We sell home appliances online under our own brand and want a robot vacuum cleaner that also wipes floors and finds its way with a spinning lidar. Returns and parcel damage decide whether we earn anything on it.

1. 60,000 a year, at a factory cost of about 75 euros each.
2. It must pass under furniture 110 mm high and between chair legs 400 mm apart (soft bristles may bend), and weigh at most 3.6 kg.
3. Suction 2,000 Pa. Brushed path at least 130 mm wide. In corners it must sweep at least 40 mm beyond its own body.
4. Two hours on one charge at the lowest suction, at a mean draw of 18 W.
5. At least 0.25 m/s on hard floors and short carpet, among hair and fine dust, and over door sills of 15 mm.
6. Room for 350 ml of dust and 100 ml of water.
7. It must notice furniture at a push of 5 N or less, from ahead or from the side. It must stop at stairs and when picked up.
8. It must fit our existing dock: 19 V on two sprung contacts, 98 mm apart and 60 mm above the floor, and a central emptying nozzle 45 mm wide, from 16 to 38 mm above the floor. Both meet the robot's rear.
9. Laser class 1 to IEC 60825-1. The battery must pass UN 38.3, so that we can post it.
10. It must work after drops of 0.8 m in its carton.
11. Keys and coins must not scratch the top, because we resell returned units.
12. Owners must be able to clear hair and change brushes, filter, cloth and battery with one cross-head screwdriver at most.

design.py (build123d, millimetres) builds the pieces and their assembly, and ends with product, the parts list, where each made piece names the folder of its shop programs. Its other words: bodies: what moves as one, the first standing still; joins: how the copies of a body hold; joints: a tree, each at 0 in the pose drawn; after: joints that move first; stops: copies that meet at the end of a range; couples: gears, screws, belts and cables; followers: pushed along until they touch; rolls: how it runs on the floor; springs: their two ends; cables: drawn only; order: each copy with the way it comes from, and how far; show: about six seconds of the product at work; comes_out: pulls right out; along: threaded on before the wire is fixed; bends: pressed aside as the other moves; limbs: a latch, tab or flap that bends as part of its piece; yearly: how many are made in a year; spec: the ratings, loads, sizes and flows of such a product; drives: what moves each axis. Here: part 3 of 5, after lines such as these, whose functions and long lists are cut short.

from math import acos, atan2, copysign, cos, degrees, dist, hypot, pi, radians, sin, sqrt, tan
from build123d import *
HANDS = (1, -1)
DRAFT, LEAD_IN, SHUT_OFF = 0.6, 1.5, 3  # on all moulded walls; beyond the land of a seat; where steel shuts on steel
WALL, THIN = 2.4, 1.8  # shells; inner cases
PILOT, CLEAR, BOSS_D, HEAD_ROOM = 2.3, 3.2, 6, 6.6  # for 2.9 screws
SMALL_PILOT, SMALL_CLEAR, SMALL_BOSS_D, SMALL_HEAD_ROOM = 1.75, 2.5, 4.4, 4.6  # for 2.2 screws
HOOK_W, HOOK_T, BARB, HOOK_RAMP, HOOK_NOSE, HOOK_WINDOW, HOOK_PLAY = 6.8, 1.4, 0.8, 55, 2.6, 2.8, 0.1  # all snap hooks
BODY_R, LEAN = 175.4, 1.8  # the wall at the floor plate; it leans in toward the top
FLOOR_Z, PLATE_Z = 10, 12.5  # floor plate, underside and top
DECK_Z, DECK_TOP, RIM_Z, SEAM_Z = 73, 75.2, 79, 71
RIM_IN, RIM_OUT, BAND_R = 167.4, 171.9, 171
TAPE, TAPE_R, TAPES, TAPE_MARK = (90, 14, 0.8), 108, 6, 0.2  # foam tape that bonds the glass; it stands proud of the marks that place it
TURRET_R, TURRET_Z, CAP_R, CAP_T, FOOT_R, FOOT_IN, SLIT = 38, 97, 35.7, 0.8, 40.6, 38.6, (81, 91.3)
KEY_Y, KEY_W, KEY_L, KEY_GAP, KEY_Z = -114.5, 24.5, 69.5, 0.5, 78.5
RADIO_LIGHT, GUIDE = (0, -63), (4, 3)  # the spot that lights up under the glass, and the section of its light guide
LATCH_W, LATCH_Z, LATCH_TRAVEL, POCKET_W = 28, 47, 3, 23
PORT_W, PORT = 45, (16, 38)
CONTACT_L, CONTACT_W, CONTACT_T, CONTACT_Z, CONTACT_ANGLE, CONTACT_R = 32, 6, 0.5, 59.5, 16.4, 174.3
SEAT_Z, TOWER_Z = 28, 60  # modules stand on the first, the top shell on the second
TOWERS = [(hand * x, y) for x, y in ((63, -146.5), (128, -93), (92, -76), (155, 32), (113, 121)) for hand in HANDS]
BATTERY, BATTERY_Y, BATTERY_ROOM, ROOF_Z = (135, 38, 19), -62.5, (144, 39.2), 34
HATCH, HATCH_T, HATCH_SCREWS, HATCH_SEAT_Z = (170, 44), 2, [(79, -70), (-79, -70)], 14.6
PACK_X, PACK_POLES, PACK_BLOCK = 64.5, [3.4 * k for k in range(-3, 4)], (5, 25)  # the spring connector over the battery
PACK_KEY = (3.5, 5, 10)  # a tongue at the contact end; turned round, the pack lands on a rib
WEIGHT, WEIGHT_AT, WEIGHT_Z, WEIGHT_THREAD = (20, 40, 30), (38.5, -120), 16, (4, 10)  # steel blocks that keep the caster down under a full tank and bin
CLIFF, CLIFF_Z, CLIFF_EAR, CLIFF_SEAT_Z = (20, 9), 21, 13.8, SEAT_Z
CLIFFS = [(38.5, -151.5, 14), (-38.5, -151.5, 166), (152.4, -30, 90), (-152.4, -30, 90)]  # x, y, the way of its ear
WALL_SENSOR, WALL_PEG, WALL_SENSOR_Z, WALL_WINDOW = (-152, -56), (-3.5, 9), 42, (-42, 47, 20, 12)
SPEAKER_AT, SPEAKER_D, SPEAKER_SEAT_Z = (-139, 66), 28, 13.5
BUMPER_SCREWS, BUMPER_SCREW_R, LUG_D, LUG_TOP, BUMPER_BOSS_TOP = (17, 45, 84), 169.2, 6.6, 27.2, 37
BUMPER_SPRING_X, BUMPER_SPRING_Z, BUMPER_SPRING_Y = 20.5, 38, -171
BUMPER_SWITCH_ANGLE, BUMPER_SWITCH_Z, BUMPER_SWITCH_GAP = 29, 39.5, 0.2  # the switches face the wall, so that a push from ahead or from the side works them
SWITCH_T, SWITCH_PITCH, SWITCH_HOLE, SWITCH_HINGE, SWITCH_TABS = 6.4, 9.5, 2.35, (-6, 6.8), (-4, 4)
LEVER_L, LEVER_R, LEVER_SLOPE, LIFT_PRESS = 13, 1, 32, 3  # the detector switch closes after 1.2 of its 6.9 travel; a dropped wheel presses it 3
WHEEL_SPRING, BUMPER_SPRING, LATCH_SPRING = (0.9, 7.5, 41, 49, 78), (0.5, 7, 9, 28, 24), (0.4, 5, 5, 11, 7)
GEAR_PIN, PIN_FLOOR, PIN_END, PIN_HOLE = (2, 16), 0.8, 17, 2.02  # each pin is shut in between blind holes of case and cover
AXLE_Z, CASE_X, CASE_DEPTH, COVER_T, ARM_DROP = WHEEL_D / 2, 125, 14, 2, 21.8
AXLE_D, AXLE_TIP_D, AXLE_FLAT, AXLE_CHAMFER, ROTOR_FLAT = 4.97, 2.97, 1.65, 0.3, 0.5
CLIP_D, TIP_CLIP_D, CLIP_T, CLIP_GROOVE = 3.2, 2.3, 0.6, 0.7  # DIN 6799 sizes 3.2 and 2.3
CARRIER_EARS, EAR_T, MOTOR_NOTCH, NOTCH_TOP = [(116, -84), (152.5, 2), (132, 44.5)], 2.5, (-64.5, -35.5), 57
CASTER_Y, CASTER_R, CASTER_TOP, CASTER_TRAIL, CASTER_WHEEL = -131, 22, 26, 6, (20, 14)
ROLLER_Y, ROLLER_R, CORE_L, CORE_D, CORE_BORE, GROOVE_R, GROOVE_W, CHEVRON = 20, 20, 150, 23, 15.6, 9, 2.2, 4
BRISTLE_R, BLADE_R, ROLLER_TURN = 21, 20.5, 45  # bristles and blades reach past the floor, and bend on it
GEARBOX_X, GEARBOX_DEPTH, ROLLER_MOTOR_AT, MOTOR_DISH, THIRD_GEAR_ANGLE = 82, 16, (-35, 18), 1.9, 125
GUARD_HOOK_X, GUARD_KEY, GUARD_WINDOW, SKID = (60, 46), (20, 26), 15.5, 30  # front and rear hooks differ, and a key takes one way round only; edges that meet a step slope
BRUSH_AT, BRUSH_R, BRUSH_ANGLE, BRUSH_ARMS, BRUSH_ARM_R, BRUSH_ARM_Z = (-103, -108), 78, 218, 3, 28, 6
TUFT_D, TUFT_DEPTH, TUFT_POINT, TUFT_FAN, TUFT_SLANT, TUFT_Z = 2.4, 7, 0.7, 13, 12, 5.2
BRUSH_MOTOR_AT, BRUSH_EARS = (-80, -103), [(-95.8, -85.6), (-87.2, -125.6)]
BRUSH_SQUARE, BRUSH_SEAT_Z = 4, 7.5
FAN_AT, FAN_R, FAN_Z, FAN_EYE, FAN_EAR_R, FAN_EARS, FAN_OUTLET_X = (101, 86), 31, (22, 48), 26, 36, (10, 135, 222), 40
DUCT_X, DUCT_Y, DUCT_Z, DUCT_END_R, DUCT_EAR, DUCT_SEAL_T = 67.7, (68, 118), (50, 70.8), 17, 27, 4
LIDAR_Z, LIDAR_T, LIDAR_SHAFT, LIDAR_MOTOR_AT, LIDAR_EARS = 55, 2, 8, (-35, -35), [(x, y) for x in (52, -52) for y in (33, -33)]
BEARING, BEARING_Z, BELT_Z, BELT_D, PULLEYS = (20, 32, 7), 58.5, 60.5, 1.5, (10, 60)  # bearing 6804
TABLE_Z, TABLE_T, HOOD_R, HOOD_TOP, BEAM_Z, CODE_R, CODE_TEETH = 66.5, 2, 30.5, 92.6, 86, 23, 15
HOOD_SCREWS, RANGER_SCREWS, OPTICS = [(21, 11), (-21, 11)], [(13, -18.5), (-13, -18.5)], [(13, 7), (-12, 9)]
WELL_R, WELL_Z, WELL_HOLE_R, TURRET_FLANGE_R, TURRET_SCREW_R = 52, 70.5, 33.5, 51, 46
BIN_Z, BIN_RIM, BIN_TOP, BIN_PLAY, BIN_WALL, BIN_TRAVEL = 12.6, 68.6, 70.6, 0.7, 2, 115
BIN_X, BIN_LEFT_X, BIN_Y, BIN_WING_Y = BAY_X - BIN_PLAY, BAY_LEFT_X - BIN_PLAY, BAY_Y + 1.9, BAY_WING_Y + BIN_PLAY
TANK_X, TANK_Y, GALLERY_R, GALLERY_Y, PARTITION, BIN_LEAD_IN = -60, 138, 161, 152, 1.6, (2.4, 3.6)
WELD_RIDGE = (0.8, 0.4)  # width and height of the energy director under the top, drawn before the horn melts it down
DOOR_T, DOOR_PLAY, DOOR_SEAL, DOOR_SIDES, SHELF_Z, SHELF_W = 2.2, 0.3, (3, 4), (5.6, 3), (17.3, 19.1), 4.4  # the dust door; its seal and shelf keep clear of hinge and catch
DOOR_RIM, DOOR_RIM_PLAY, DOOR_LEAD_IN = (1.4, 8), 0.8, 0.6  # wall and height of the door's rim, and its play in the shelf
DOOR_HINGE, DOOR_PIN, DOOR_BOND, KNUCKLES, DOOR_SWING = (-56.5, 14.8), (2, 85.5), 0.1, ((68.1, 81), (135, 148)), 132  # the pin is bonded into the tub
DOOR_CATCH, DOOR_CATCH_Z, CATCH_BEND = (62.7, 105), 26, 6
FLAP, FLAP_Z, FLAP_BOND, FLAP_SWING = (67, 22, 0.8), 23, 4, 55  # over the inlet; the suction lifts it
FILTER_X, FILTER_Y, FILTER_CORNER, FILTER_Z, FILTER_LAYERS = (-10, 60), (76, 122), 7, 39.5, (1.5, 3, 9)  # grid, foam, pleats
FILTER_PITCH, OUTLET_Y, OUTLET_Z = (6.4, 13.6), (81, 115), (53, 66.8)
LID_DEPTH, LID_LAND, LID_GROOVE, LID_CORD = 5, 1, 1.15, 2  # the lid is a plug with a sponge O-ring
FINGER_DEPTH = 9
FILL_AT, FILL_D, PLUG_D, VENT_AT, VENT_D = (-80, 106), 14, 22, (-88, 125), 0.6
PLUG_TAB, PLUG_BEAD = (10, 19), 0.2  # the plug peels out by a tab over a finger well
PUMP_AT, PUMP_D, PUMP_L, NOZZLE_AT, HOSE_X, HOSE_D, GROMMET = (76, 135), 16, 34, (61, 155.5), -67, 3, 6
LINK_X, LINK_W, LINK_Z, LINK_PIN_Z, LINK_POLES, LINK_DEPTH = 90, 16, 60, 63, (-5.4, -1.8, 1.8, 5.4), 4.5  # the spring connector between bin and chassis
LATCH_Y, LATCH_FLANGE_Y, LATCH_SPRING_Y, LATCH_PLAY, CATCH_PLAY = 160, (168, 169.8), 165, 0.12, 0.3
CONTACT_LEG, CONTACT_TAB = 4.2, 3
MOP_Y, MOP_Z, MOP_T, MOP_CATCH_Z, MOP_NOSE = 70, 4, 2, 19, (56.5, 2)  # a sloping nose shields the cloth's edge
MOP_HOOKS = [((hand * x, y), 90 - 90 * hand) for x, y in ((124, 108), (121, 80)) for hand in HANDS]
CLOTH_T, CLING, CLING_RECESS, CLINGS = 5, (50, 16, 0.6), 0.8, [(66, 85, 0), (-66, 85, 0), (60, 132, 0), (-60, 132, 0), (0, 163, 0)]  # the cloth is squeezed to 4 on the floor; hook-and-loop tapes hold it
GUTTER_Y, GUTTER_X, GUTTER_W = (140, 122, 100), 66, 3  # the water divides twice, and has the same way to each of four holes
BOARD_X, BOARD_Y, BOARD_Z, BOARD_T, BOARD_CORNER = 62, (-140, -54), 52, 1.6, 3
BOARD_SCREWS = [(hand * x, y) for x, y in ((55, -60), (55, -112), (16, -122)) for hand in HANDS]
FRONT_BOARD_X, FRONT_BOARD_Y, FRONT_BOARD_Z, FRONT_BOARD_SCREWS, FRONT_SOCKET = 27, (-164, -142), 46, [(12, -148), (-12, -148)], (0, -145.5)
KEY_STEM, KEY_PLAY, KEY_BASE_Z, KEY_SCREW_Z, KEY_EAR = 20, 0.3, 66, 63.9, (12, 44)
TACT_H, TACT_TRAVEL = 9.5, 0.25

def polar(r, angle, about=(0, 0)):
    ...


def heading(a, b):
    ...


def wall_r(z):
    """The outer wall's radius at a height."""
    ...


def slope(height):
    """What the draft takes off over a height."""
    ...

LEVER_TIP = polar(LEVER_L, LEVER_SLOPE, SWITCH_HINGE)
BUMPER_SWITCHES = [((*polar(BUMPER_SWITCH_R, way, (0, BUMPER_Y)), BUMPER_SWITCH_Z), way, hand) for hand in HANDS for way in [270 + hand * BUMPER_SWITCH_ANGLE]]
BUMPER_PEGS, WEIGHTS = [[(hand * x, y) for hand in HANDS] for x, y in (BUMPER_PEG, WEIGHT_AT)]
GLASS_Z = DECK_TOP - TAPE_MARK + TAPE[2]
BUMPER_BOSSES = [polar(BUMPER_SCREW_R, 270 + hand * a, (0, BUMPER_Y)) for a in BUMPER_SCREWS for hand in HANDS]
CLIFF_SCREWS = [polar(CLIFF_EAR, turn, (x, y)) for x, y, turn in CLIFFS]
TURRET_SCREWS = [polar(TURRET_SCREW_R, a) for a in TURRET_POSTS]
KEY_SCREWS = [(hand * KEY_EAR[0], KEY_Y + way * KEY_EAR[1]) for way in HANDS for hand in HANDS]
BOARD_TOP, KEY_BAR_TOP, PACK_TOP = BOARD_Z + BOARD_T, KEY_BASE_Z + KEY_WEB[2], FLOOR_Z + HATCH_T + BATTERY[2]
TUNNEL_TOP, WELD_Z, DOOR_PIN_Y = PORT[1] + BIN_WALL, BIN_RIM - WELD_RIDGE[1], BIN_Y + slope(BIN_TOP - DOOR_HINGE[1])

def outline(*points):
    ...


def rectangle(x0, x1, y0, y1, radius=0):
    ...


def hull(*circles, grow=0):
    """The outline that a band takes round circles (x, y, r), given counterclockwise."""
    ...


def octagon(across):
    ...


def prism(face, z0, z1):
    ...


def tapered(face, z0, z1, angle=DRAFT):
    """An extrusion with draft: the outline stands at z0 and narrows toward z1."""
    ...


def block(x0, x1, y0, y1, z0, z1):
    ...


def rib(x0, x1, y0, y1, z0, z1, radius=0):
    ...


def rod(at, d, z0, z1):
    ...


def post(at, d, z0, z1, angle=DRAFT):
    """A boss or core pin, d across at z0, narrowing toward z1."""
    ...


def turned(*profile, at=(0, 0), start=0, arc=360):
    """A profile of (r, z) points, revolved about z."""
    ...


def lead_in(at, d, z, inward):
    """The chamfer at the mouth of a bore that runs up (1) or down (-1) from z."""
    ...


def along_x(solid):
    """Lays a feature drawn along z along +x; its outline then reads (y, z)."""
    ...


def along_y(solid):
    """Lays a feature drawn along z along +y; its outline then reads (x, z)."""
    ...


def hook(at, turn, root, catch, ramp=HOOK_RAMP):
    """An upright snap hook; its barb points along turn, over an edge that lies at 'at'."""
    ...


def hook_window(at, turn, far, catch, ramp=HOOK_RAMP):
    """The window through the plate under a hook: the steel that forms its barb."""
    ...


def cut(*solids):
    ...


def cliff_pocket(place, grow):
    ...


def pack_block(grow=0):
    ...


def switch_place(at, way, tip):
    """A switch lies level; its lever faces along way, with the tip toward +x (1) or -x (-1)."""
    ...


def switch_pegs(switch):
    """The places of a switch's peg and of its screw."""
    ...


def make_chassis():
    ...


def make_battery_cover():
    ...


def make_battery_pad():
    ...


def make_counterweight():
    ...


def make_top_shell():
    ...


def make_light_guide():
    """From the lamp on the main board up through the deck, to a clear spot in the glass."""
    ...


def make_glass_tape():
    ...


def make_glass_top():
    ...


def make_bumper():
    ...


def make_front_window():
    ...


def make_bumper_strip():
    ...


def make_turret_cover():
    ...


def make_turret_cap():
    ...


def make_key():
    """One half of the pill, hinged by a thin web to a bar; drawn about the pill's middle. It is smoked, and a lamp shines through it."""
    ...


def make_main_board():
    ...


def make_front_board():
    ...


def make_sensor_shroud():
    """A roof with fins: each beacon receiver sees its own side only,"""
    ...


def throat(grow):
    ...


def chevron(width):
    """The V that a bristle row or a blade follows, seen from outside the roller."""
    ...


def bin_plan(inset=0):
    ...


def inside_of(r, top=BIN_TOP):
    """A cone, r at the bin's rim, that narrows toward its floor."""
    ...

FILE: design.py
def contact_place(hand):
    """On the face of a contact's pad: x along the strip, z outward."""
    way = 90 - hand * CONTACT_ANGLE
    return Plane((*polar(CONTACT_R, way), CONTACT_Z), x_dir=(*polar(1, way + 90), 0), z_dir=(*polar(1, way), 0)).location


def rear_openings():
    """The emptying port, and the slots for the legs of the contacts."""
    legs = [(contact_place(hand) * Pos(way * (CONTACT_L - CONTACT_T) / 2, 0, -1.6)).position for hand in HANDS for way in HANDS]
    port = [rib(-PORT_W / 2, PORT_W / 2, *PORT, 176, GALLERY_Y + PARTITION + 0.4, 2), block(-18, 18, SHELF_Z[1] + 0.4, PORT[1] - 4, GALLERY_Y - 2, 160)]
    slots = [block(leg.X - 1, leg.X + 1, CONTACT_Z - CONTACT_W / 2 - 0.1, CONTACT_Z + CONTACT_W / 2 + 0.1, leg.Y - 3.5, 180) for leg in legs]
    return [along_y(opening) for opening in port + slots]


def bin_inlet():
    return along_y(prism(throat(0.5).moved(Pos(0, ROLLER_R)), BIN_Y - 20, BIN_Y + BIN_WALL + 1))


def spout(end, low, wall=THIN):
    """The block round the outlet; it is welded into a notch of the tub."""
    return rib(FILTER_X[1] - 1, end, OUTLET_Y[0] - wall, OUTLET_Y[1] + wall, BIN_RIM, low - wall)


def door_plan(inset=0, sides=(0, 0), radius=0):
    """The floor of the dust chamber."""
    gap = inset + slope(BIN_RIM - BIN_Z)
    x0, x1, y0, y1 = TANK_X + gap + sides[0], BIN_LEFT_X - BIN_WALL - gap - sides[1], BIN_Y + BIN_WALL + gap, GALLERY_Y - gap
    with BuildSketch() as plan:
        add(outline((x0, y0), (x1, y0), (x1, y1 - 4), (x1 - 11, y1), (x0 + 9, y1), (x0, y1 - 3)))
        if radius:
            fillet(plan.vertices(), radius)
    return plan.face()


def door_bore(d, y0, y1):
    return along_y(rod(DOOR_HINGE, d, y0, y1))


def door_stop():
    """The bevel beside the hinge; the open door lies on its lower edge, well away from the pin."""
    x, z = DOOR_HINGE
    edge = (x - (z - BIN_Z) * tan(radians(DOOR_SWING / 2)), BIN_Z)
    bevel = along_y(prism(outline(edge, (x, BIN_Z), polar(10, 183 - DOOR_SWING, edge)), BIN_Y, GALLERY_Y))
    return bevel & rib(edge[0] - 1, x - 2, door_plan().bounding_box().min.Y, GALLERY_Y - 2.4, BIN_Z, SHELF_Z[0])


def catch_recess():
    """In the tub's left wall: room for the door's hook, and over its ledge for the barb and a fingertip."""
    x, y = DOOR_CATCH
    return [along_x(prism(rectangle(y - half, y + half, *z), depth, BIN_LEFT_X + 1)) for half, z, depth in ((8, (BIN_Z - 1, DOOR_CATCH_Z), x), (8, (DOOR_CATCH_Z, DOOR_CATCH_Z + 9.8), x - 1.4))]


def make_bin_tub():
    floor, w, inner_r = BIN_Z + BIN_WALL, BIN_WALL, wall_r(BIN_TOP) - 1.9
    skin = turned((0, BIN_Z), (BODY_R - 0.8, BIN_Z), (wall_r(BIN_Z + 1), BIN_Z + 1), (wall_r(BIN_TOP), BIN_TOP), (0, BIN_TOP))
    with BuildPart() as tub:
        add(tapered(bin_plan(), BIN_TOP, BIN_Z) & skin)
        for hand in HANDS:
            x, y = polar(CONTACT_R, 90 - hand * CONTACT_ANGLE)
            pad = along_y(prism(rectangle(x - 19.5, x + 19.5, CONTACT_Z - 4.5, CONTACT_Z + 4.5, 2), 150, 180))
            add(pad & block(-30, 30, -10, 10, -5, 0).moved(contact_place(hand)))
        cut(rod((0, 0), 2 * inner_r, WELD_Z, 80))
        # Water tank, dust chamber, and the dry gallery with pump, latch and leads
        tank = rib(-BIN_X + w, TANK_X - PARTITION, BIN_Y + w, TANK_Y, BIN_RIM, floor, 2) & inside_of(GALLERY_R)
        dust = rib(TANK_X, BIN_LEFT_X - w, BIN_Y + w, GALLERY_Y, BIN_RIM, SHELF_Z[1], 2) & inside_of(GALLERY_R)
        left, step, rear, tank_rear = BIN_LEFT_X - w + PARTITION, TANK_X - PARTITION, GALLERY_Y + PARTITION, TANK_Y + PARTITION
        wet = tapered(outline((-BIN_X - 5, 0), (left, 0), (left, rear), (step, rear), (step, tank_rear), (-BIN_X - 5, tank_rear)), BIN_RIM, floor, -DRAFT)
        wet &= post((0, 0), 2 * (GALLERY_R + PARTITION), BIN_RIM, floor, -DRAFT)
        gallery = (tapered(bin_plan(w), BIN_RIM, floor) & inside_of(inner_r)) - wet
        cut(tank, dust, gallery)
        # The dust chamber has no floor: its door lies under a shelf, on a pin, and hooks over a ledge in the left wall
        x, y = DOOR_CATCH
        add(rib(x - 3.2, x + 0.6, y - 10, y + 10, SHELF_Z[1], DOOR_CATCH_Z + 11.3))
        cut(tapered(door_plan(), BIN_Z, SHELF_Z[0]), prism(door_plan(SHELF_W, DOOR_SIDES, 2), *SHELF_Z), block(x - 1, x + 1, y - 8, y + 8, BIN_Z, SHELF_Z[0]), *catch_recess(), door_stop())
        cut(door_bore(DOOR_PIN[0] + DOOR_BOND, BIN_Y, DOOR_PIN_Y + DOOR_PIN[1]), along_y(lead_in(DOOR_HINGE, DOOR_PIN[0], DOOR_PIN_Y - 0.05, 1)))
        # Tunnel of the emptying port; over it the latch's guides and spring peg
        add(rib(-PORT_W / 2 - w - 0.3, PORT_W / 2 + w + 0.3, GALLERY_Y + 0.5, 180, floor - 1, TUNNEL_TOP) & inside_of(inner_r + 1))
        guides = ((0.2, LATCH_Y, LATCH_FLANGE_Y[0] - LATCH_PLAY), (0.7, LATCH_FLANGE_Y[1] + LATCH_PLAY, inner_r + 0.4))
        add([rib(hand * (LATCH_W / 2 + gap), hand * (LATCH_W / 2 + 2.8), y0, y1, TUNNEL_TOP - 1, WELD_Z) for hand in HANDS for gap, y0, y1 in guides])
        add([post((0, LATCH_SPRING_Y), 3.8, TUNNEL_TOP, TUNNEL_TOP + 3), post(PUMP_AT, PUMP_D + 3.4, floor, floor + 3) - rod(PUMP_AT, PUMP_D + 0.2, floor, 30)])
        cut(*rear_openings(), rib(-LATCH_W / 2 - 0.6, LATCH_W / 2 + 0.6, 168, 180, BIN_TOP, LATCH_Z - LATCH_TRAVEL))
        # Inlet, outlet, seat of the connector, and ways for the water
        cut(bin_inlet(), spout(BIN_LEFT_X + 5, OUTLET_Z[0] - WELD_RIDGE[1]))
        cut(rib(LINK_X - LINK_W / 2 - 0.2, LINK_X + LINK_W / 2 + 0.2, BIN_WING_Y - 2, BIN_WING_Y + w + 1, BIN_RIM, LINK_Z))
        cut(rib(HOSE_X - GROMMET / 2, HOSE_X + GROMMET / 2, TANK_Y - 1, tank_rear + 1, BIN_RIM, BIN_RIM - GROMMET), rod(NOZZLE_AT, HOSE_D, BIN_Z, floor + 1))
    return tub.part


def door_window():
    return hook_window(DOOR_CATCH, 180, BIN_Z, DOOR_CATCH_Z + 0.05, 90)


def door_rim():
    """Stands inside the seal, and keeps the door flat against it."""
    (wall, height), inset, foot = DOOR_RIM, SHELF_W + DOOR_RIM_PLAY, BIN_Z + DOOR_T
    with BuildPart() as rim:
        add(tapered(door_plan(inset, DOOR_SIDES, 2 + wall), foot, foot + height))
        cut(tapered(door_plan(inset + wall, DOOR_SIDES, 2), foot, foot + height, -DRAFT))
    return rim.part


def door_lead_in():
    """The chamfer by which the door's front edge rides onto the ledges of the bay."""
    heel = door_plan(DOOR_PLAY).bounding_box().min.Y + DOOR_LEAD_IN
    return along_x(prism(outline((heel, BIN_Z), (heel - DOOR_T, BIN_Z + DOOR_T), (heel - DOOR_T, BIN_Z)), TANK_X, BIN_LEFT_X))


def make_dust_door():
    (x, z), (catch_x, catch_y), top, nose = DOOR_HINGE, DOOR_CATCH, BIN_Z + DOOR_T, DOOR_CATCH_Z + HOOK_NOSE
    plate = door_plan(DOOR_PLAY, (4.3, 0))
    with BuildPart() as door:
        add([prism(plate, BIN_Z, top), block(catch_x - 2, catch_x + 1.9, catch_y - 7, catch_y + 7, BIN_Z, top)])
        add(rib(plate.bounding_box().min.X, x + 3.2, KNUCKLES[0][0], KNUCKLES[1][1], top, SHELF_Z[0] - 0.5))  # spreads the knuckles' load along the edge
        for ends in KNUCKLES:
            add([door_bore(2 * (z - BIN_Z), *ends), block(x, x + 4, *ends, BIN_Z, top)])
        add(door_rim())
        cut(door_bore(DOOR_PIN[0] + 0.2, BIN_Y, GALLERY_Y), door_window(), door_lead_in())
        add([hook(DOOR_CATCH, 180, top, DOOR_CATCH_Z + 0.05, 90), rib(catch_x + 0.2, catch_x + HOOK_T, catch_y - 3.2, catch_y + 3.2, nose - 1, nose + 2)])  # a fingertip draws the tab outward
    return door.part


def make_door_seal():
    """Soft foam, 5 kPa at a quarter's squeeze."""
    width, thickness = DOOR_SEAL
    with BuildPart() as seal:
        extrude(door_plan(0.7, DOOR_SIDES, 4), thickness)
        extrude(door_plan(0.8 + width, DOOR_SIDES, 1), thickness, mode=Mode.SUBTRACT)
    return seal.part


def make_door_pin():
    with BuildPart() as pin:
        add(rod((0, 0), DOOR_PIN[0], 0, DOOR_PIN[1]))
    return pin.part


def make_inlet_flap():
    with BuildPart() as flap:
        extrude(rectangle(-FLAP[0] / 2, FLAP[0] / 2, 0, FLAP[1], 2), FLAP[2])
    return flap.part


def filter_room(grow=0):
    return rectangle(FILTER_X[0] - grow, FILTER_X[1] + grow, FILTER_Y[0] - grow, FILTER_Y[1] + grow, FILTER_CORNER + grow)


def finger_well(grow=0, end=-THIN - 0.3):
    """Beside the filter lid, under its tab."""
    middle = sum(FILTER_Y) / 2
    return rectangle(FILTER_X[0] - 18 - grow, FILTER_X[0] + end + grow, middle - 8 - grow, middle + 8 + grow, 3 + grow)


def bin_outlet():
    """The tunnel from the clean side of the filter; it passes under the seat of the lid's O-ring."""
    tunnel = along_x(tapered(rectangle(*OUTLET_Y, *OUTLET_Z), BIN_LEFT_X, FILTER_X[1] - 2))
    return tunnel - prism(filter_room(THIN + 0.3), BIN_RIM - LID_DEPTH, BIN_RIM)


def plug_well(grow=0):
    """Ahead of the filler plug, under its tab."""
    x, y = FILL_AT
    return rectangle(x - 7 - grow, x + 7 + grow, y - 30 - grow, y - PLUG_D / 2 - 1 + grow, 3 + grow)


def ridge(z, *points):
    """An energy director under a face at z, along the middle of the walls that it melts into."""
    half, high = WELD_RIDGE[0] / 2, WELD_RIDGE[1]
    section = outline((-half, z), (-0.1, z - high), (0.1, z - high), (half, z))
    return [along_x(prism(section, -0.1, dist(a, b) + 0.1)).moved(Pos(*a, 0) * Rot(0, 0, heading(a, b))) for a, b in zip(points, points[1:])]


def weld_ridges():
    right, left, front, wing = BIN_WALL / 2 - BIN_X, BIN_LEFT_X - BIN_WALL / 2, BIN_Y + BIN_WALL / 2, BIN_WING_Y + BIN_WALL / 2
    between, tank, rear, r = TANK_X - PARTITION / 2, TANK_Y + PARTITION / 2, GALLERY_Y + PARTITION / 2, GALLERY_R + PARTITION / 2 + 0.1
    notch = OUTLET_Y[0] - THIN + 0.3, OUTLET_Y[1] + THIN - 0.3

    def on_arc(value):
        return sqrt(r * r - value * value)

    return (ridge(BIN_RIM, (between, tank), (-on_arc(tank), tank), (right, on_arc(right)), (right, front), (left - 2, front), (left, front + 3), (left, notch[0]))
            + ridge(BIN_RIM, (between, front), (between, on_arc(between)), (-on_arc(rear), rear), (on_arc(rear), rear), (left, on_arc(left)), (left, notch[1]))
            + ridge(BIN_RIM, (left, wing), (LINK_X - LINK_W / 2 - 1, wing)) + ridge(BIN_RIM, (-right, wing), (-right, 136))
            + ridge(OUTLET_Z[0] - THIN, (left, notch[0]), (left, notch[1])))


def bin_top_moulding():
    with BuildPart() as top:
        add(prism(bin_plan(), BIN_RIM, BIN_TOP) & rod((0, 0), 2 * (wall_r(BIN_TOP) - 2.1), 0, 80))
        # Filter well with its spout, and the sunk seat of the filler plug
        add([prism(filter_room(3.5), BIN_RIM - THIN, BIN_RIM) & block(-50, BIN_LEFT_X - BIN_WALL - 0.2, 0, 200, 0, 80), tapered(filter_room(THIN + 0.3), BIN_RIM, FILTER_Z - 1.5)])
        add([spout(BIN_LEFT_X - 0.05, OUTLET_Z[0]), tapered(finger_well(THIN), BIN_RIM, BIN_RIM - FINGER_DEPTH - THIN)])
        add([post(FILL_AT, PLUG_D + 4.4, BIN_RIM, BIN_RIM - 2.2), post(FILL_AT, FILL_D + 3.6, BIN_RIM, BIN_RIM - 6), tapered(plug_well(THIN), BIN_RIM, BIN_RIM - FINGER_DEPTH - THIN)])
        # The weld: its ridges, and a lip that locates the top in the tank
        x0, x1, y0 = BIN_WALL + 0.15 - BIN_X, TANK_X - PARTITION - 0.15, BIN_Y + BIN_WALL + 0.15
        add(prism(rectangle(x0, x1, y0, TANK_Y, 2.2), BIN_RIM - 2, BIN_RIM) - prism(rectangle(x0 + 1.2, x1 - 1.2, y0 + 1.2, TANK_Y, 1), 0, BIN_RIM) - block(-200, 0, 118, 200, 0, BIN_RIM))
        add(weld_ridges())
        cut(prism(filter_room(1.7), BIN_RIM, BIN_TOP), prism(finger_well(end=5), BIN_RIM, BIN_TOP), tapered(finger_well(), BIN_RIM, BIN_RIM - FINGER_DEPTH))
        cut(tapered(filter_room(0.3), BIN_RIM, FILTER_Z), tapered(filter_room(0.8), BIN_RIM, BIN_RIM - 1.2, 30), prism(filter_room(-1.9), 0, FILTER_Z), bin_outlet())
        x, y = FILL_AT
        cut(rod(FILL_AT, PLUG_D + 0.6, BIN_RIM - 0.2, BIN_TOP), rod(FILL_AT, FILL_D, 0, BIN_TOP), lead_in(FILL_AT, FILL_D, BIN_RIM - 0.2, -1))
        cut(tapered(plug_well(), BIN_TOP, BIN_RIM - FINGER_DEPTH), block(x - PLUG_TAB[0] / 2 - 0.5, x + PLUG_TAB[0] / 2 + 0.5, y - PLUG_TAB[1], y, BIN_RIM - 0.2, BIN_TOP))
        cut(block(-LATCH_W / 2 - 0.4, LATCH_W / 2 + 0.4, LATCH_Y - 0.4, 180, BIN_RIM, BIN_TOP))
    return top.part


def make_bin_top():
    with BuildPart() as top:
        add(bin_top_moulding())
        cut(rod(VENT_AT, VENT_D, BIN_RIM, BIN_TOP))  # lets air into the tank, and is too fine for water to run out
    return top.part


def make_filter_lid():
    pleats, low, middle = FILTER_Z + sum(FILTER_LAYERS), BIN_RIM - LID_DEPTH, sum(FILTER_Y) / 2
    rings = [(0, -0.2), (LID_LAND, 0.05), (LID_LAND + 0.2, -LID_GROOVE), (LID_DEPTH - LID_LAND - 0.2, -LID_GROOVE), (LID_DEPTH - LID_LAND, 0.05), (LID_DEPTH, 0.15)]
    with BuildPart() as lid:
        add([prism(filter_room(1.5), BIN_RIM, BIN_TOP), prism(rectangle(FILTER_X[0] - 7, FILTER_X[0] + 2, middle - 6, middle + 6, 2), BIN_RIM, BIN_TOP)])
        loft([filter_room(size).moved(Pos(0, 0, low + z)) for z, size in rings], ruled=True)
        cut(tapered(filter_room(-LID_GROOVE - THIN), low, BIN_RIM))
        add([post((x, y), 2.6, low, pleats) for x in (FILTER_X[0] + 12, FILTER_X[1] - 12) for y in (FILTER_Y[0] + 1.7, FILTER_Y[1] - 1.7)])  # these hold the filter down
    return lid.part


def make_filter_grid():
    with BuildPart() as grid:
        extrude(filter_room(-0.2), FILTER_LAYERS[0])
        with BuildSketch():
            with Locations((sum(FILTER_X) / 2, sum(FILTER_Y) / 2)):
                with GridLocations(*FILTER_PITCH, 10, 3):
                    Rectangle(4.8, 11.8)
        extrude(amount=FILTER_LAYERS[0], mode=Mode.SUBTRACT)
    return grid.part


def make_filter_foam():
    with BuildPart() as foam:
        extrude(filter_room(), FILTER_LAYERS[1])
    return foam.part


def make_filler_plug():
    """It seals by one narrow bead."""
    r, bead = FILL_D / 2 + 0.03, FILL_D / 2 + PLUG_BEAD
    with BuildPart() as plug:
        add(turned((0, 2), (PLUG_D / 2, 2), (PLUG_D / 2, 0), (r, 0), (r, -2.4), (bead, -3), (bead, -3.8), (r - 0.4, -5.5), (r - 1.4, -5.5), (r - 1.5, 0), (0, 0)))
        extrude(rectangle(-PLUG_TAB[0] / 2, PLUG_TAB[0] / 2, -PLUG_TAB[1], 0, 3), 2)
    return plug.part


def make_hose_grommet():
    """Drawn about the hose; its plug is squeezed into a notch of the tank's wall by the bin's top."""
    half = GROMMET / 2 + 0.35
    with BuildPart() as grommet:
        add([prism(rectangle(-half, half, -half, half, 0.5), 0, PARTITION + 0.4), prism(rectangle(-half - 1.5, half + 1.5, -half - 1.5, half, 0.5), -1.5, 0)])
        Hole(HOSE_D / 2)
    return grommet.part


def make_port_flap():
    with BuildPart() as flap:
        with BuildSketch():
            RectangleRounded(PORT_W - 2, PORT[1] - PORT[0] - 1.2, 2)
        extrude(amount=1.5)
    return flap.part


def make_bin_latch():
    """Drawn from the rear: x across, y up, z rearward."""
    half, top, (back, front) = LATCH_W / 2, BIN_TOP - 0.2, LATCH_FLANGE_Y
    face = rectangle(-half, half, LATCH_Z, top, 1)
    with BuildPart() as latch:
        add([tapered(face, back, LATCH_Y), tapered(face, back, wall_r(top) - 0.3)])
        low, high = [slope(z - TUNNEL_TOP + 1) for z in (LATCH_Z + 1, BIN_RIM)]  # the flange follows the draft of its guides
        add(along_x(prism(outline((LATCH_Z + 1, back - low), (BIN_RIM, back - high), (BIN_RIM, front + high), (LATCH_Z + 1, front + low)), -half - 2.8, half + 2.8)))
        add(along_x(prism(outline((top - 1, back - 3), (top + 0.2, back - 3), (DECK_Z - 0.3, back), (DECK_Z - 0.3, BAND_R - CATCH_PLAY), (top - 1, BAND_R - CATCH_PLAY)), -6, 6)))  # catches behind the rim
        cut(rib(-POCKET_W / 2, POCKET_W / 2, LATCH_Z + 3, top - 2.5, 175, LATCH_Y + 2, 1.5))
    return latch.part


def contact_strip(leg, tab):
    """The strip's section: its face on z = 0, two legs through the wall, and their tabs."""
    x = CONTACT_L / 2
    half = [(x, CONTACT_T), (x, -leg)] + ([(x - tab, -leg), (x - tab, CONTACT_T - leg)] if tab else []) + [(x - CONTACT_T, CONTACT_T - leg if tab else -leg), (x - CONTACT_T, 0)]
    with BuildPart() as strip:
        with BuildSketch(Plane.XZ) as section:
            add(outline(*half, *[(-a, b) for a, b in half[::-1]]))
            outer = [v for v in section.vertices() if abs(abs(v.X) - x) < 0.01 and (tab or v.Y > 0)]
            fillet(outer, 2 * CONTACT_T)
            inner = [v for v in section.vertices() if abs(abs(v.X) - x + CONTACT_T) < 0.01 and (tab or v.Y > -0.01)]
            fillet(inner, CONTACT_T)
        extrude(amount=CONTACT_W / 2, both=True)
    return strip.part


def make_charging_contact():
    return contact_strip(CONTACT_LEG, CONTACT_TAB)


def mop_outline(front, inset=0):
    with BuildSketch() as sketch:
        Circle(BODY_R + 0.5 - inset)
        with Locations((0, front + inset - 200)):
            Rectangle(400, 400, mode=Mode.SUBTRACT)
        fillet(sketch.vertices(), 8 - inset)
    return sketch.face()


def mop_windows():
    return [hook_window(at, turn, MOP_Z, MOP_CATCH_Z) for at, turn in MOP_HOOKS]


def under_nose(lift=0):
    """All that lies under the sloping nose and the cloth's seat."""
    (front, low), top = MOP_NOSE, FLOOR_Z - 1
    toe = front + (top - low) / tan(radians(SKID))
    seat_line = [(MOP_Y + 1, low), (MOP_Y + 1, MOP_Z), (200, MOP_Z)] if not lift else []
    return along_x(prism(outline((front - 5, -5), (front - 5, top + lift), (front, top + lift), (toe, low + lift), *seat_line, (200 if seat_line else toe, -5)), -200, 200))


def cling_places():
    return [Pos(x, y, 0) * Rot(0, 0, turn) for x, y, turn in CLINGS]


def gutters(grow, z0, z1):
    (x, y), (first, second, end), r = NOZZLE_AT, GUTTER_Y, GUTTER_W / 2 + grow
    runs = [(0, x + 3, y, y), (0, 0, first, y), (-GUTTER_X, GUTTER_X, first, first)]
    for middle in (GUTTER_X, -GUTTER_X):
        runs += [(middle, middle, second, first), (middle / 2, middle * 1.5, second, second)] + [(at, at, end, second) for at in (middle / 2, middle * 1.5)]
    return [block(min(x0, x1) - r, max(x0, x1) + r, y0 - r, y1 + r, z0, z1) for x0, x1, y0, y1 in runs] + [rod(NOZZLE_AT, 8 + 2 * grow, z0, z1)]


def make_mop_plate():
    top, rim, (front, low) = MOP_Z + MOP_T, FLOOR_Z, MOP_NOSE
    with BuildPart() as plate:
        add(tapered(mop_outline(front), rim, low))
        cut(under_nose(), tapered(mop_outline(front, 2), rim, top) - under_nose(2.2))
        add([block(x - 0.7, x + 0.7, MOP_Y + 2, GUTTER_Y[1], top, top + 3) for x in (-GUTTER_X, 0, GUTTER_X)] + gutters(1.2, top, top + 3))
        cut(*gutters(0, top, rim), *[rod((k * GUTTER_X / 2, GUTTER_Y[2]), 2, MOP_Z, top) for k in (-3, -1, 1, 3)])  # water drips through these onto the cloth
        cut(*[prism(rectangle(-CLING[0] / 2 - 0.5, CLING[0] / 2 + 0.5, -CLING[1] / 2 - 0.5, CLING[1] / 2 + 0.5, 2), MOP_Z, MOP_Z + CLING_RECESS).moved(place) for place in cling_places()])
        cut(*mop_windows())
        add([hook(at, turn, top, MOP_CATCH_Z) for at, turn in MOP_HOOKS])
    return plate.part


def make_mop_cloth():
    with BuildPart() as cloth:
        extrude(mop_outline(MOP_Y + 2.2, -1), CLOTH_T)
    return cloth.part


# ---------------------------------------------------------------- bought parts


def screw(d, length, head_d, head_h, point):
    """A pan head screw with a cross recess."""
    with BuildPart() as part:
        add(turned((0, -length), (d / 2 - min(point, 0.4 * d), -length), (d / 2, point - length), (d / 2, 0), (head_d / 2, 0), (head_d / 2, head_h / 2), (head_d / 3, head_h), (0, head_h)))
        with Locations((0, 0, head_h)):
            for turn in (0, 90):
                Box(head_d / 2, d / 5, head_h, rotation=(0, 0, turn), mode=Mode.SUBTRACT)
    return part.part


def make_screw():
    return screw(2.9, 9.5, 5.5, 2.4, 2.3)


def make_small_screw():
    return screw(2.2, 9.5, 4.2, 1.8, 1.8)


def make_switch_screw():
    return screw(2.2, 13, 4.2, 1.8, 1.8)


def make_motor_screw():
    return screw(2.5, 4, 5, 2.1, 0.3)


def make_range_finder_screw():
    return screw(2.5, 5, 5, 2.1, 0.3)


def make_long_screw():
    return screw(2.5, 8, 5, 2.1, 0.3)


def make_lidar_motor_screw():
    return screw(2, 4, 4, 1.6, 0.25)


def make_weight_screw():
    return screw(4, 10, 8, 3.1, 0.5)


def dowel(d, length):
    with BuildPart() as pin:
        add(rod((0, 0), d, 0, length))
        chamfer(pin.edges().filter_by(GeomType.CIRCLE), d / 10)
    return pin.part


def tube(bore, outside, length):
    with BuildPart() as part:
        with BuildSketch():
            Circle(outside / 2)
            Circle(bore / 2, mode=Mode.SUBTRACT)
        extrude(amount=length)
    return part.part


def bush(bore, outside, length):
    with BuildPart() as part:
        add(tube(bore, outside, length))
        chamfer(part.edges().filter_by(GeomType.CIRCLE), 0.3)
    return part.part


def make_cling_tape():
    with BuildPart() as tape:
        with BuildSketch():
            RectangleRounded(*CLING[:2], 2)
        extrude(amount=CLING[2])
    return tape.part


def coil_spring(wire, outer, coils, free, fitted):
    return tube(outer - 2 * wire, outer, fitted)


def make_wheel_spring():
    return coil_spring(*WHEEL_SPRING)


def make_bumper_spring():
    return coil_spring(*BUMPER_SPRING)


def make_latch_spring():
    return coil_spring(*LATCH_SPRING)


def e_clip(groove, outside):
    with BuildPart() as clip:
        add(tube(groove, outside, CLIP_T))
        cut(block(0, outside, -0.375 * groove, 0.375 * groove, 0, CLIP_T))
    return clip.part


def can_motor(d, length, boss_d, boss_h, shaft, screws, thread, tabs):
    """A brushed motor: its front face on z = 0, the can below."""
    with BuildPart() as motor:
        add(rod((0, 0), d, 3 - length, 0))
        fillet(motor.edges().sort_by(Axis.Z)[-1], 0.9)
        add([rod((0, 0), d - 1, -length, 3 - length), rod((0, 0), boss_d, 0, boss_h), rod((0, 0), boss_d, -length - 1.2, -length)])
        add([block(way * d / 3 - 0.2, way * d / 3 + 0.2, -1.3, 1.3, -length - tabs, -length) for way in HANDS])
        cut(rod((0, 0), shaft + 0.04, -boss_h - 1, boss_h), *[rod((way * screws, 0), thread, -3, 0) for way in HANDS])
    return motor.part


def make_wheel_motor():
    with BuildPart() as motor:
        add(can_motor(24.4, 30.8, 6.4, 1.7, 2, 8.5, 2.5, 2))
        add([rod((0, 0), 24, -33.6, -32.4) - rod((0, 0), 4, -40, 0), block(-6.5, 6.5, 7.2, 10, -38, -33.6), block(-2, 2, -10, -8, -37, -33.6)])  # encoder board, its socket and Hall sensor
        cut(rod((0, 0), 2.04, -40, 0))
    return motor.part


def make_wheel_motor_shaft():
    with BuildPart() as shaft:
        add([rod((0, 0), 2, -37, 8), rod((0, 0), 13, -37.5, -34.5)])  # with the encoder's magnet
        cut(block(ROTOR_FLAT, 2, -2, 2, 2.5, 8))
    return shaft.part


def make_roller_motor():
    return can_motor(27.7, 37.8, 10, 2, 2.3, 8, 2.5, 5)


def make_lidar_motor():
    return can_motor(24.4, 12.3, 6, 1.2, 2, 8.5, 2, 2.5)


def motor_shaft(d, back, front):
    with BuildPart() as shaft:
        add(rod((0, 0), d, -back, front))
        chamfer(shaft.edges().sort_by(Axis.Z)[-1], 0.3)
    return shaft.part


def make_brush_gearmotor():
    """Drawn about its output shaft."""
    def local(at):
        return at[0] - BRUSH_AT[0], at[1] - BRUSH_AT[1]

    motor, top = local(BRUSH_MOTOR_AT), SEAT_Z + 12
    with BuildPart() as unit:
        add([prism(hull((0, 0, 13), (*motor, 15.5)), SEAT_Z, top), rod((0, 0), 20, 13, SEAT_Z), rod(motor, 30.8, top, top + 17), rod(motor, 9, top, top + 18.5)])
        add(prism(hull(*[(*local(at), 3.6) for at in BRUSH_EARS]), SEAT_Z, SEAT_Z + EAR_T))
        add([block(motor[0] - 1.2, motor[0] + 1.2, motor[1] + way * 11 - 0.2, motor[1] + way * 11 + 0.2, top + 17, top + 20) for way in HANDS])
        cut(rod((0, 0), 6.1, 0, SEAT_Z + 6), *[rod(local(at), CLEAR, SEAT_Z, top) for at in BRUSH_EARS])
    return unit.part


def make_brush_shaft():
    with BuildPart() as shaft:
        add([rod((0, 0), 6, 12.6, SEAT_Z + 6), block(-BRUSH_SQUARE / 2, BRUSH_SQUARE / 2, -BRUSH_SQUARE / 2, BRUSH_SQUARE / 2, BRUSH_SEAT_Z, 12.6)])
        cut(rod((0, 0), 2.5, BRUSH_SEAT_Z, BRUSH_SEAT_Z + 7.5))
    return shaft.part


def make_tuft():
    """Three layers of bristles, fanning out along +x from their bound root; they slant down, and lie bent on the floor."""
    length, count = BRUSH_R - BRUSH_ARM_R - 1, 11
    with BuildPart() as tuft:
        add(along_x(rod((0, 0), TUFT_D - 0.04, -TUFT_DEPTH, 2)).moved(Rot(0, TUFT_SLANT, 0)))
        for layer in range(3):
            points = [(0.5, -0.7)]
            for k in range(count):
                a, reach = TUFT_FAN * (2 * (k + layer / 3) / (count - 1 / 3) - 1), length - (3 * k + 2 * layer) % 5
                points += [polar(reach, a - 0.45), polar(reach, a + 0.45), polar(reach / 2.6, a + TUFT_FAN / count)]
            start, floor = 0.2 * layer - 0.45, 0.05 + 0.6 * layer - TUFT_Z
            side = [(0, start), ((start - floor) / tan(radians(TUFT_SLANT + 2 - 2 * layer)), floor), (length + 1, floor)]
            add(prism(outline(*points[:-1], (0.5, 0.7)), -TUFT_Z, 2) & along_y(prism(outline(*side, *[(x, z + 0.5) for x, z in side[::-1]]), -20, 20)))
    return tuft.part


def make_bristle_row():
    x_end, count = CORE_L / 2 - 3, 37
    with BuildPart() as row:
        extrude(chevron(GROOVE_W - 0.06).moved(Pos(0, 0, GROOVE_R)), 3)
        spots = [(x, CHEVRON * (1 - 2 * abs(x) / (CORE_L / 2 - 1))) for x in (x_end * (2 * k / (count - 1) - 1) for k in range(count))]
        add([tapered(octagon(1.6).moved(Pos(*at)), GROOVE_R + 3, sqrt(BRISTLE_R ** 2 - (abs(at[1]) + 1.7) ** 2), -6) for at in spots])
    return row.part


def make_fan():
    low, high = FAN_Z
    with BuildPart() as fan:
        add([rod((0, 0), 2 * FAN_R, low, high), block(0, FAN_OUTLET_X, -FAN_R, -7, low, high), rod((0, 0), 32, low - 7, low)])
        add([prism(hull((*polar(FAN_EAR_R, a), 3.6), (*polar(FAN_R - 5, a), 5)), SEAT_Z, SEAT_Z + EAR_T) for a in FAN_EARS])
        cut(rod((0, 0), 2 * FAN_R - 3, low + 1.5, high - 5.4), block(0, FAN_OUTLET_X, 1.5 - FAN_R, -8.5, low + 1.5, high - 5.4), rod((0, 0), FAN_EYE, low + 2, high), rod((0, 0), 3.1, low - 5, high))
        cut(*[rod(polar(FAN_EAR_R, a), CLEAR, SEAT_Z, high) for a in FAN_EARS], *[rod((0, way * DUCT_EAR), 2.5, high - 4.8, high) for way in HANDS])  # the last two have brass inserts
    return fan.part


def make_fan_impeller():
    low, high, r = FAN_Z[0] + 2.5, FAN_Z[1] - 6.2, 28
    with BuildPart() as impeller:
        add([rod((0, 0), 3, low - 7.5, low), rod((0, 0), 2 * r, low, low + 1.2), post((0, 0), 14, low + 1.2, low + 9, 30), tube(FAN_EYE, 2 * r, 1.2).moved(Pos(0, 0, high - 1.2))])
        with BuildSketch(Plane.XY.offset(low + 1)):
            with PolarLocations(0, 9):
                add(outline(polar(11, 0), polar(17, 27), polar(r - 0.3, 44), polar(r - 0.3, 47), polar(17, 31), polar(11, 6)))
        extrude(amount=high - low - 2)
    return impeller.part


def make_range_finder():
    """Laser, lens and line sensor on their board, with the light gate and the turning coil under it."""
    low = TABLE_Z + TABLE_T
    with BuildPart() as ranger:
        add([prism(outline((-17, -21.5), (17, -21.5), (17, 18), (-17, 18)), low, low + 1.6), block(-17, 17, -21, -4, low, low + 6), block(-17.5, 17.5, -14, 2, low + 6, BEAM_Z + 4.6)])
        add([along_y(rod((x, BEAM_Z), d, -22, -13)) for x, d in OPTICS] + [rod((0, 0), 15, TABLE_Z - 0.5, low), block(-6, 6, 6, 16, low, low + 3.2)])
        add([block(-2, 2, -CODE_R - 3, -20, TABLE_Z - 4, low + 1.6)] + [block(-2, 2, -CODE_R + way * 1.3, -CODE_R + way * 3, LIDAR_Z + 3, TABLE_Z) for way in HANDS])
        cut(*[rod(at, 2.5, low, low + 4) for at in RANGER_SCREWS])
    return ranger.part


def make_lidar_link():
    with BuildPart() as link:
        add([block(-16, 16, -24, 12, LIDAR_Z - 1.2, LIDAR_Z), rod((0, 0), 15.6, LIDAR_Z, BEARING_Z + BEARING[2] - 0.3), block(-4, 4, -24, -18, LIDAR_Z - 5.5, LIDAR_Z - 1.2)])
    return link.part


def make_lidar_belt():
    path = hull((*LIDAR_MOTOR_AT, PULLEYS[0] / 2), (0, 0, PULLEYS[1] / 2)).outer_wire()
    with BuildPart() as belt:
        with BuildSketch(Plane(path @ 0, z_dir=path % 0)):
            Circle(BELT_D / 2)
        sweep(path=path)
    return belt.part


def make_switch():
    x, y = SWITCH_HINGE
    with BuildPart() as case:
        add([block(-8, 8, -2.9, y - 1.6, 0, SWITCH_T), block(-8, x + 2, 0, y + 1.8, 0, SWITCH_T)])
        chamfer(case.edges().filter_by(Axis.Z), 0.3)
        cut(block(-9, 0, y - 1.6, y + 2, 0.9, SWITCH_T - 0.9), rod(SWITCH_HINGE, 1.3, 0, SWITCH_T), *[rod((way * SWITCH_PITCH / 2, 0), SWITCH_HOLE, 0, SWITCH_T) for way in HANDS])
    return case.part


def make_switch_terminals():
    with BuildPart() as tabs:
        add([block(x - 0.25, x + 0.25, -9.3, -2.9, 1.6, 4.8) for x in SWITCH_TABS])
        cut(along_x(rod((-7.1, SWITCH_T / 2), 1.6, -10, 10)))
    return tabs.part


def make_switch_lever():
    with BuildPart() as lever:
        add([prism(hull((*SWITCH_HINGE, 1.3), (*LEVER_TIP, LEVER_R)), 1.1, SWITCH_T - 1.1), rod(SWITCH_HINGE, 1.2, 0.1, SWITCH_T - 0.1)])
    return lever.part


def make_key_switch():
    leg = ((2.7, 1), (2.7, 1.3), (3.7, 1.3), (3.7, 0.3), (4.5, 0.3), (4.5, 0), (3.4, 0), (3.4, 1))
    with BuildPart() as body:
        add([block(-3, 3, -3, 3, 0, 3.1), block(-2.85, 2.85, -2.85, 2.85, 3.1, 3.5)] + [rod((hand * 2.28, way * 2.28), 0.84, 3.5, 3.7) for hand in HANDS for way in HANDS])
        add([along_y(prism(outline(*[(hand * x, z) for x, z in leg]), way * 1.9, way * 2.6)) for hand in HANDS for way in HANDS])
        cut(rod((0, 0), 3.7, 2.2, 4))
    return body.part


def make_key_switch_button():
    with BuildPart() as button:
        add(rod((0, 0), 3.5, 2.7, TACT_H))
        chamfer(button.edges().sort_by(Axis.Z)[-1], 0.15)
    return button.part


def make_cliff_sensor():
    with BuildPart() as sensor:
        add([prism(cliff_pocket((0, 0, 0), 0), CLIFF_Z, CLIFF_SEAT_Z + 2), prism(hull((CLIFF_EAR, 0, 2.6), (5, 0, 4)), CLIFF_SEAT_Z, CLIFF_SEAT_Z + 2), block(-8, 0, -2.2, 2.2, CLIFF_SEAT_Z, CLIFF_SEAT_Z + 5)])
        cut(rod((CLIFF_EAR, 0), SMALL_CLEAR, 0, 40), *[rod((way * 4.5, 0), 5.5, CLIFF_Z, CLIFF_Z + 2) for way in HANDS])
    return sensor.part


def make_wall_sensor():
    with BuildPart() as sensor:
        add([block(-8, 2, 5, 24, 0, 10), prism(hull((0, 0, 2.8), (-1, 8, 3)), 0, 2)])
        cut(rod((0, 0), SMALL_CLEAR, 0, 2), rod(WALL_PEG, 2.2, 0, 2.4), *[along_x(rod((y, 5), 5.5, -8, -6)) for y in (10, 19)])
    return sensor.part

def make_battery():
    with BuildPart() as pack:
        with BuildSketch(Plane.YZ):
            RectangleRounded(*BATTERY[1:], 7)
        extrude(amount=BATTERY[0] / 2, both=True)
        with Locations((BATTERY[0] / 2, 0, 0)):
            Box(*PACK_KEY, align=(Align.MIN, Align.CENTER, Align.CENTER))
        with Locations(*[(PACK_X, y, BATTERY[2] / 2) for y in PACK_POLES]):
            add(make_battery_terminal(), mode=Mode.SUBTRACT)
    return pack.part


def make_battery_terminal():
    with BuildPart() as terminal:
        add(block(-2.5, 2.5, -1.5, 1.5, -0.3, 0))
    return terminal.part


def make_battery_connector():
    """Drawn from its face, which looks down on the pack."""
    with BuildPart() as housing:
        add([prism(pack_block(), 0, LINK_DEPTH), prism(pack_block(1.5), ROOF_Z - PACK_TOP - BIN_PLAY, LINK_DEPTH)])
        cut(*[rod((0, y), 1.6, 0, LINK_DEPTH) for y in PACK_POLES])
    return housing.part


def make_speaker_basket():
    """The loudspeaker's pieces are drawn from the front of its rim, with the magnet toward -z."""
    r = SPEAKER_D / 2
    with BuildPart() as basket:
        add(turned((0, -2.6), (11, -2.6), (r - 2.8, -0.6), (r, -0.6), (r, -1.1), (r - 2.3, -1.1), (11.4, -3.1), (6.75, -3.1), (6.75, -5), (0, -5)))
        fillet(basket.edges().group_by(Axis.Z)[0], 0.5)
        cut(*[rod(polar(8.9, 60 * k), 2.2, -5, 0) for k in range(6)])
    return basket.part


def make_speaker_cone():
    r = SPEAKER_D / 2 - 2
    face = ((r - 0.02, -0.6), (r - 0.8, -0.6), (r - 1.8, -0.4), (r - 2.76, -0.6), (4.86, -2), (2.43, -1.08), (0, -0.79))
    with BuildPart() as cone:
        with BuildSketch(Plane.XZ):
            with BuildLine():
                for up in (0, 0.25):
                    points = [(a, z + up) for a, z in face]
                    Line(*points[:2])
                    ThreePointArc(*points[1:4])
                    Line(*points[3:5])
                    ThreePointArc(*points[4:])
                for a, z in (face[0], face[-1]):
                    Line((a, z), (a, z + 0.25))
            make_face()
        revolve(axis=Axis.Z)
    return cone.part


def make_speaker_gasket():
    with BuildPart() as gasket:
        add(rod((0, 0), SPEAKER_D, -0.6, 0) - rod((0, 0), SPEAKER_D - 4, -0.6, 0))
    return gasket.part


def make_speaker_terminals():
    with BuildPart() as terminals:
        add([block(-2.57, 2.57, -10.7, -7.05, -3.7, -3.1)] + [rod((way * 1.35, -8.88), 2.16, -3.9, -3.7) for way in HANDS])
    return terminals.part


def make_pleated_filter():
    (x0, x1), high, folds = FILTER_X, FILTER_LAYERS[2], 28
    zigzag = [(x0 + 1.5 + (x1 - x0 - 3) * k / folds, 0.3 + (high - 1.6) * (k % 2)) for k in range(folds + 1)]
    with BuildPart() as element:
        add(prism(filter_room(-1), 0, high) - prism(filter_room(-2.9), 0, high))
        add(along_y(prism(outline(*zigzag, *[(x, z + 1) for x, z in zigzag[::-1]]), *FILTER_Y)) & prism(filter_room(-2), 0, high))
        add(block(x0 + 1.5, x0 + 2, sum(FILTER_Y) / 2 - 8, sum(FILTER_Y) / 2 + 8, high, high + 9))  # the tab by which it is pulled out
    return element.part


def make_filter_band():
    with BuildPart() as band:
        add(prism(filter_room(0.6), 1, FILTER_LAYERS[2] - 1) - prism(filter_room(-1), 0, FILTER_LAYERS[2]))
    return band.part


def make_lid_ring():
    path = filter_room(LID_CORD / 2 - LID_GROOVE).outer_wire()
    with BuildPart() as ring:
        with BuildSketch(Plane(path @ 0, z_dir=path % 0)):
            Circle(LID_CORD / 2)
        sweep(path=path)
    return ring.part


def make_water_pump():
    with BuildPart() as pump:
        add([rod((0, 0), PUMP_D, 0, PUMP_L)] + [rod((0, way * 4), 2.6, PUMP_L, PUMP_L + 5) for way in HANDS])
    return pump.part


def pole_block(hole):
    with BuildPart() as part:
        add(block(-LINK_W / 2, LINK_W / 2, 0, LINK_DEPTH, 0, WELD_Z - LINK_Z))
        cut(*[along_y(hole.moved(Pos(x, LINK_PIN_Z - LINK_Z, 0))) for x in LINK_POLES])
    return part.part


def make_contact_pad():
    with BuildPart() as pad:
        add([rod((0, 0), 3, 0, 0.6), rod((0, 0), 1.5, 0.6, LINK_DEPTH + 1)])
    return pad.part


def make_contact_pin():
    """A sprung pin, pressed in as far as its pad."""
    with BuildPart() as pin:
        add([rod((0, 0), 1.6, -LINK_DEPTH - 1, 0), rod((0, 0), 1, 0, BIN_PLAY)])
    return pin.part


def make_pad_block():
    return pole_block(rod((0, 0), 3, 0, 0.6) + rod((0, 0), 1.5, 0.6, LINK_DEPTH))


def make_link_block():
    return pole_block(rod((0, 0), 1.6, 0, LINK_DEPTH))


# ---------------------------------------------------------------- places


def across(hand, x, y, z):
    """A frame whose z points outward on that side, and whose y points up."""
    return Plane((hand * x, y, z), x_dir=(0, hand, 0), z_dir=(hand, 0, 0)).location


def on_arm(hand, at=(0, 0), out=0, turn=0):
    return across(hand, CASE_X + out, at[0], AXLE_Z + at[1]) * Rot(0, 0, turn if hand > 0 else 180 - turn)


def in_gearbox(at=(0, 0), out=0, turn=0):
    return across(1, GEARBOX_X + out, ROLLER_Y + at[0], ROLLER_R + at[1]) * Rot(0, 0, turn)


def from_above(spots, z, part):
    return [Pos(*at, z) * part for at in spots]


def from_below(spots, z, part):
    return [Pos(*at, z) * Rot(180, 0, 0) * part for at in spots]


ROLLER_PLACE, BRUSH_PLACE, CASTER_PLACE = Pos(0, ROLLER_Y, ROLLER_R), Pos(*BRUSH_AT, 0) * Rot(0, 0, BRUSH_ANGLE), Pos(0, CASTER_Y, 0)
SPEAKER_PLACE = Pos(*SPEAKER_AT, SPEAKER_SEAT_Z) * Rot(0, 180, 0)
REARWARD = Plane((0, 0, 0), x_dir=(-1, 0, 0), z_dir=(0, 1, 0)).location
FLAP_PLACE = Pos(0, BIN_Y + BIN_WALL + slope(BIN_RIM - FLAP_Z), FLAP_Z) * Rot(DRAFT, 0, 0) * REARWARD
PACK_CONTACTS = [(PACK_X, BATTERY_Y + y) for y in PACK_POLES]
KEY_SWITCHES = [(0, KEY_Y + way * KEY_STEM) for way in HANDS]
DUCT_SCREWS = [(FAN_AT[0], FAN_AT[1] + way * DUCT_EAR) for way in HANDS]

if __name__ == "__main__":
    big, small, m25, long_m25 = make_screw(), make_small_screw(), make_motor_screw(), make_long_screw()
    switch, lever, terminals, switch_screw = make_switch(), make_switch_lever(), make_switch_terminals(), make_switch_screw()
    clip, tip_clip, gear_pin, contact_pin, cling_tape = e_clip(CLIP_D, 7), e_clip(TIP_CLIP_D, 6), dowel(*GEAR_PIN), make_contact_pin(), make_cling_tape()

    def both(part, at=(0, 0), out=0, turn=0):
        return [on_arm(hand, at, out, turn) * part for hand in HANDS]

    def copies_at(places, part):
        return [place * part for place in places]

    assembly = Compound(children=[
        Pos() * make_chassis(),  # Chassis-1
        Pos() * make_top_shell(),  # Top shell-1
        *copies_at([Rot(0, 0, 360 * k / TAPES) * Pos(TAPE_R, 0, DECK_TOP - TAPE_MARK) for k in range(TAPES)], make_glass_tape()),  # Glass tape
        Pos(0, 0, GLASS_Z) * make_glass_top(),  # Glass top-1
        Pos(*RADIO_LIGHT, 0) * make_light_guide(),  # Light guide-1
        Pos() * make_turret_cover(),  # Turret cover-1
        Pos(0, 0, TURRET_Z - CAP_T) * make_turret_cap(),  # Turret cap-1
        *copies_at([Pos(0, KEY_Y, 0) * Rot(0, 0, turn) for turn in (0, 180)], make_key()),  # Key
        *from_below(TOWERS, TOWER_Z - 2, big),  # Shell screw
        *from_above(TURRET_SCREWS, WELL_Z + 2, big),  # Turret screw
        *from_below(KEY_SCREWS, KEY_SCREW_Z, small),  # Key screw
        Pos() * make_bumper(),  # Bumper-1
        Pos() * make_front_window(),  # Front window-1
        Pos() * make_bumper_strip(),  # Bumper strip-1
        *from_below(BUMPER_BOSSES, LUG_TOP - 2, small),  # Bumper screw
        *copies_at([Pos(hand * BUMPER_SPRING_X, BUMPER_SPRING_Y, BUMPER_SPRING_Z) * REARWARD for hand in HANDS], make_bumper_spring()),  # Bumper spring
        *[switch_place(*place) * switch for place in BUMPER_SWITCHES],  # Bumper switch
        *[switch_place(*place) * lever for place in BUMPER_SWITCHES],  # Bumper switch lever
        *[switch_place(*place) * terminals for place in BUMPER_SWITCHES],  # Bumper switch terminals
        *from_above([switch_pegs(place)[1] for place in BUMPER_SWITCHES], BUMPER_SWITCH_Z + SWITCH_T / 2, switch_screw),  # Switch screw
        Pos(0, BATTERY_Y, PACK_TOP - BATTERY[2] / 2) * make_battery(),  # Battery-1
        *from_above(PACK_CONTACTS, PACK_TOP, make_battery_terminal()),  # Battery terminal
        Pos(PACK_X, BATTERY_Y, PACK_TOP + BIN_PLAY) * make_battery_connector(),  # Battery connector-1
        *from_below(PACK_CONTACTS, PACK_TOP + BIN_PLAY, contact_pin),  # Battery pin
        Pos(0, BATTERY_Y, ROOF_Z - 3.5) * make_battery_pad(),  # Battery pad-1
        Pos() * make_battery_cover(),  # Battery cover-1
        *from_below(HATCH_SCREWS, HATCH_SEAT_Z - 2, big),  # Battery screw
        *from_above(WEIGHTS, WEIGHT_Z, make_counterweight()),  # Counterweight
        *from_below(WEIGHTS, WEIGHT_Z - WALL, make_weight_screw()),  # Weight screw
        Pos(0, 0, BOARD_Z) * make_main_board(),  # Main board-1
        Pos(0, 0, FRONT_BOARD_Z) * make_front_board(),  # Front sensor board-1
        Pos() * make_sensor_shroud(),  # Sensor shroud-1
        *from_above(BOARD_SCREWS, BOARD_TOP, big),  # Board screw
        *from_above(FRONT_BOARD_SCREWS, FRONT_BOARD_Z + BOARD_T + 1.5, big),  # Board screw
        *from_above(KEY_SWITCHES, BOARD_TOP, make_key_switch()),  # Key switch
        *from_above(KEY_SWITCHES, BOARD_TOP, make_key_switch_button()),  # Key switch button
        *copies_at([Pos(x, y, 0) * Rot(0, 0, turn) for x, y, turn in CLIFFS], make_cliff_sensor()),  # Cliff sensor
        Pos(*WALL_SENSOR, WALL_SENSOR_Z) * make_wall_sensor(),  # Wall sensor-1
        *from_above(CLIFF_SCREWS, CLIFF_SEAT_Z + 2, small),  # Sensor screw
        *from_above([WALL_SENSOR], WALL_SENSOR_Z + 2, small),  # Sensor screw
        SPEAKER_PLACE * make_speaker_basket(),  # Loudspeaker basket-1
        SPEAKER_PLACE * make_speaker_cone(),  # Loudspeaker cone-1
        SPEAKER_PLACE * make_speaker_gasket(),  # Loudspeaker gasket-1
        SPEAKER_PLACE * make_speaker_terminals(),  # Loudspeaker terminals-1
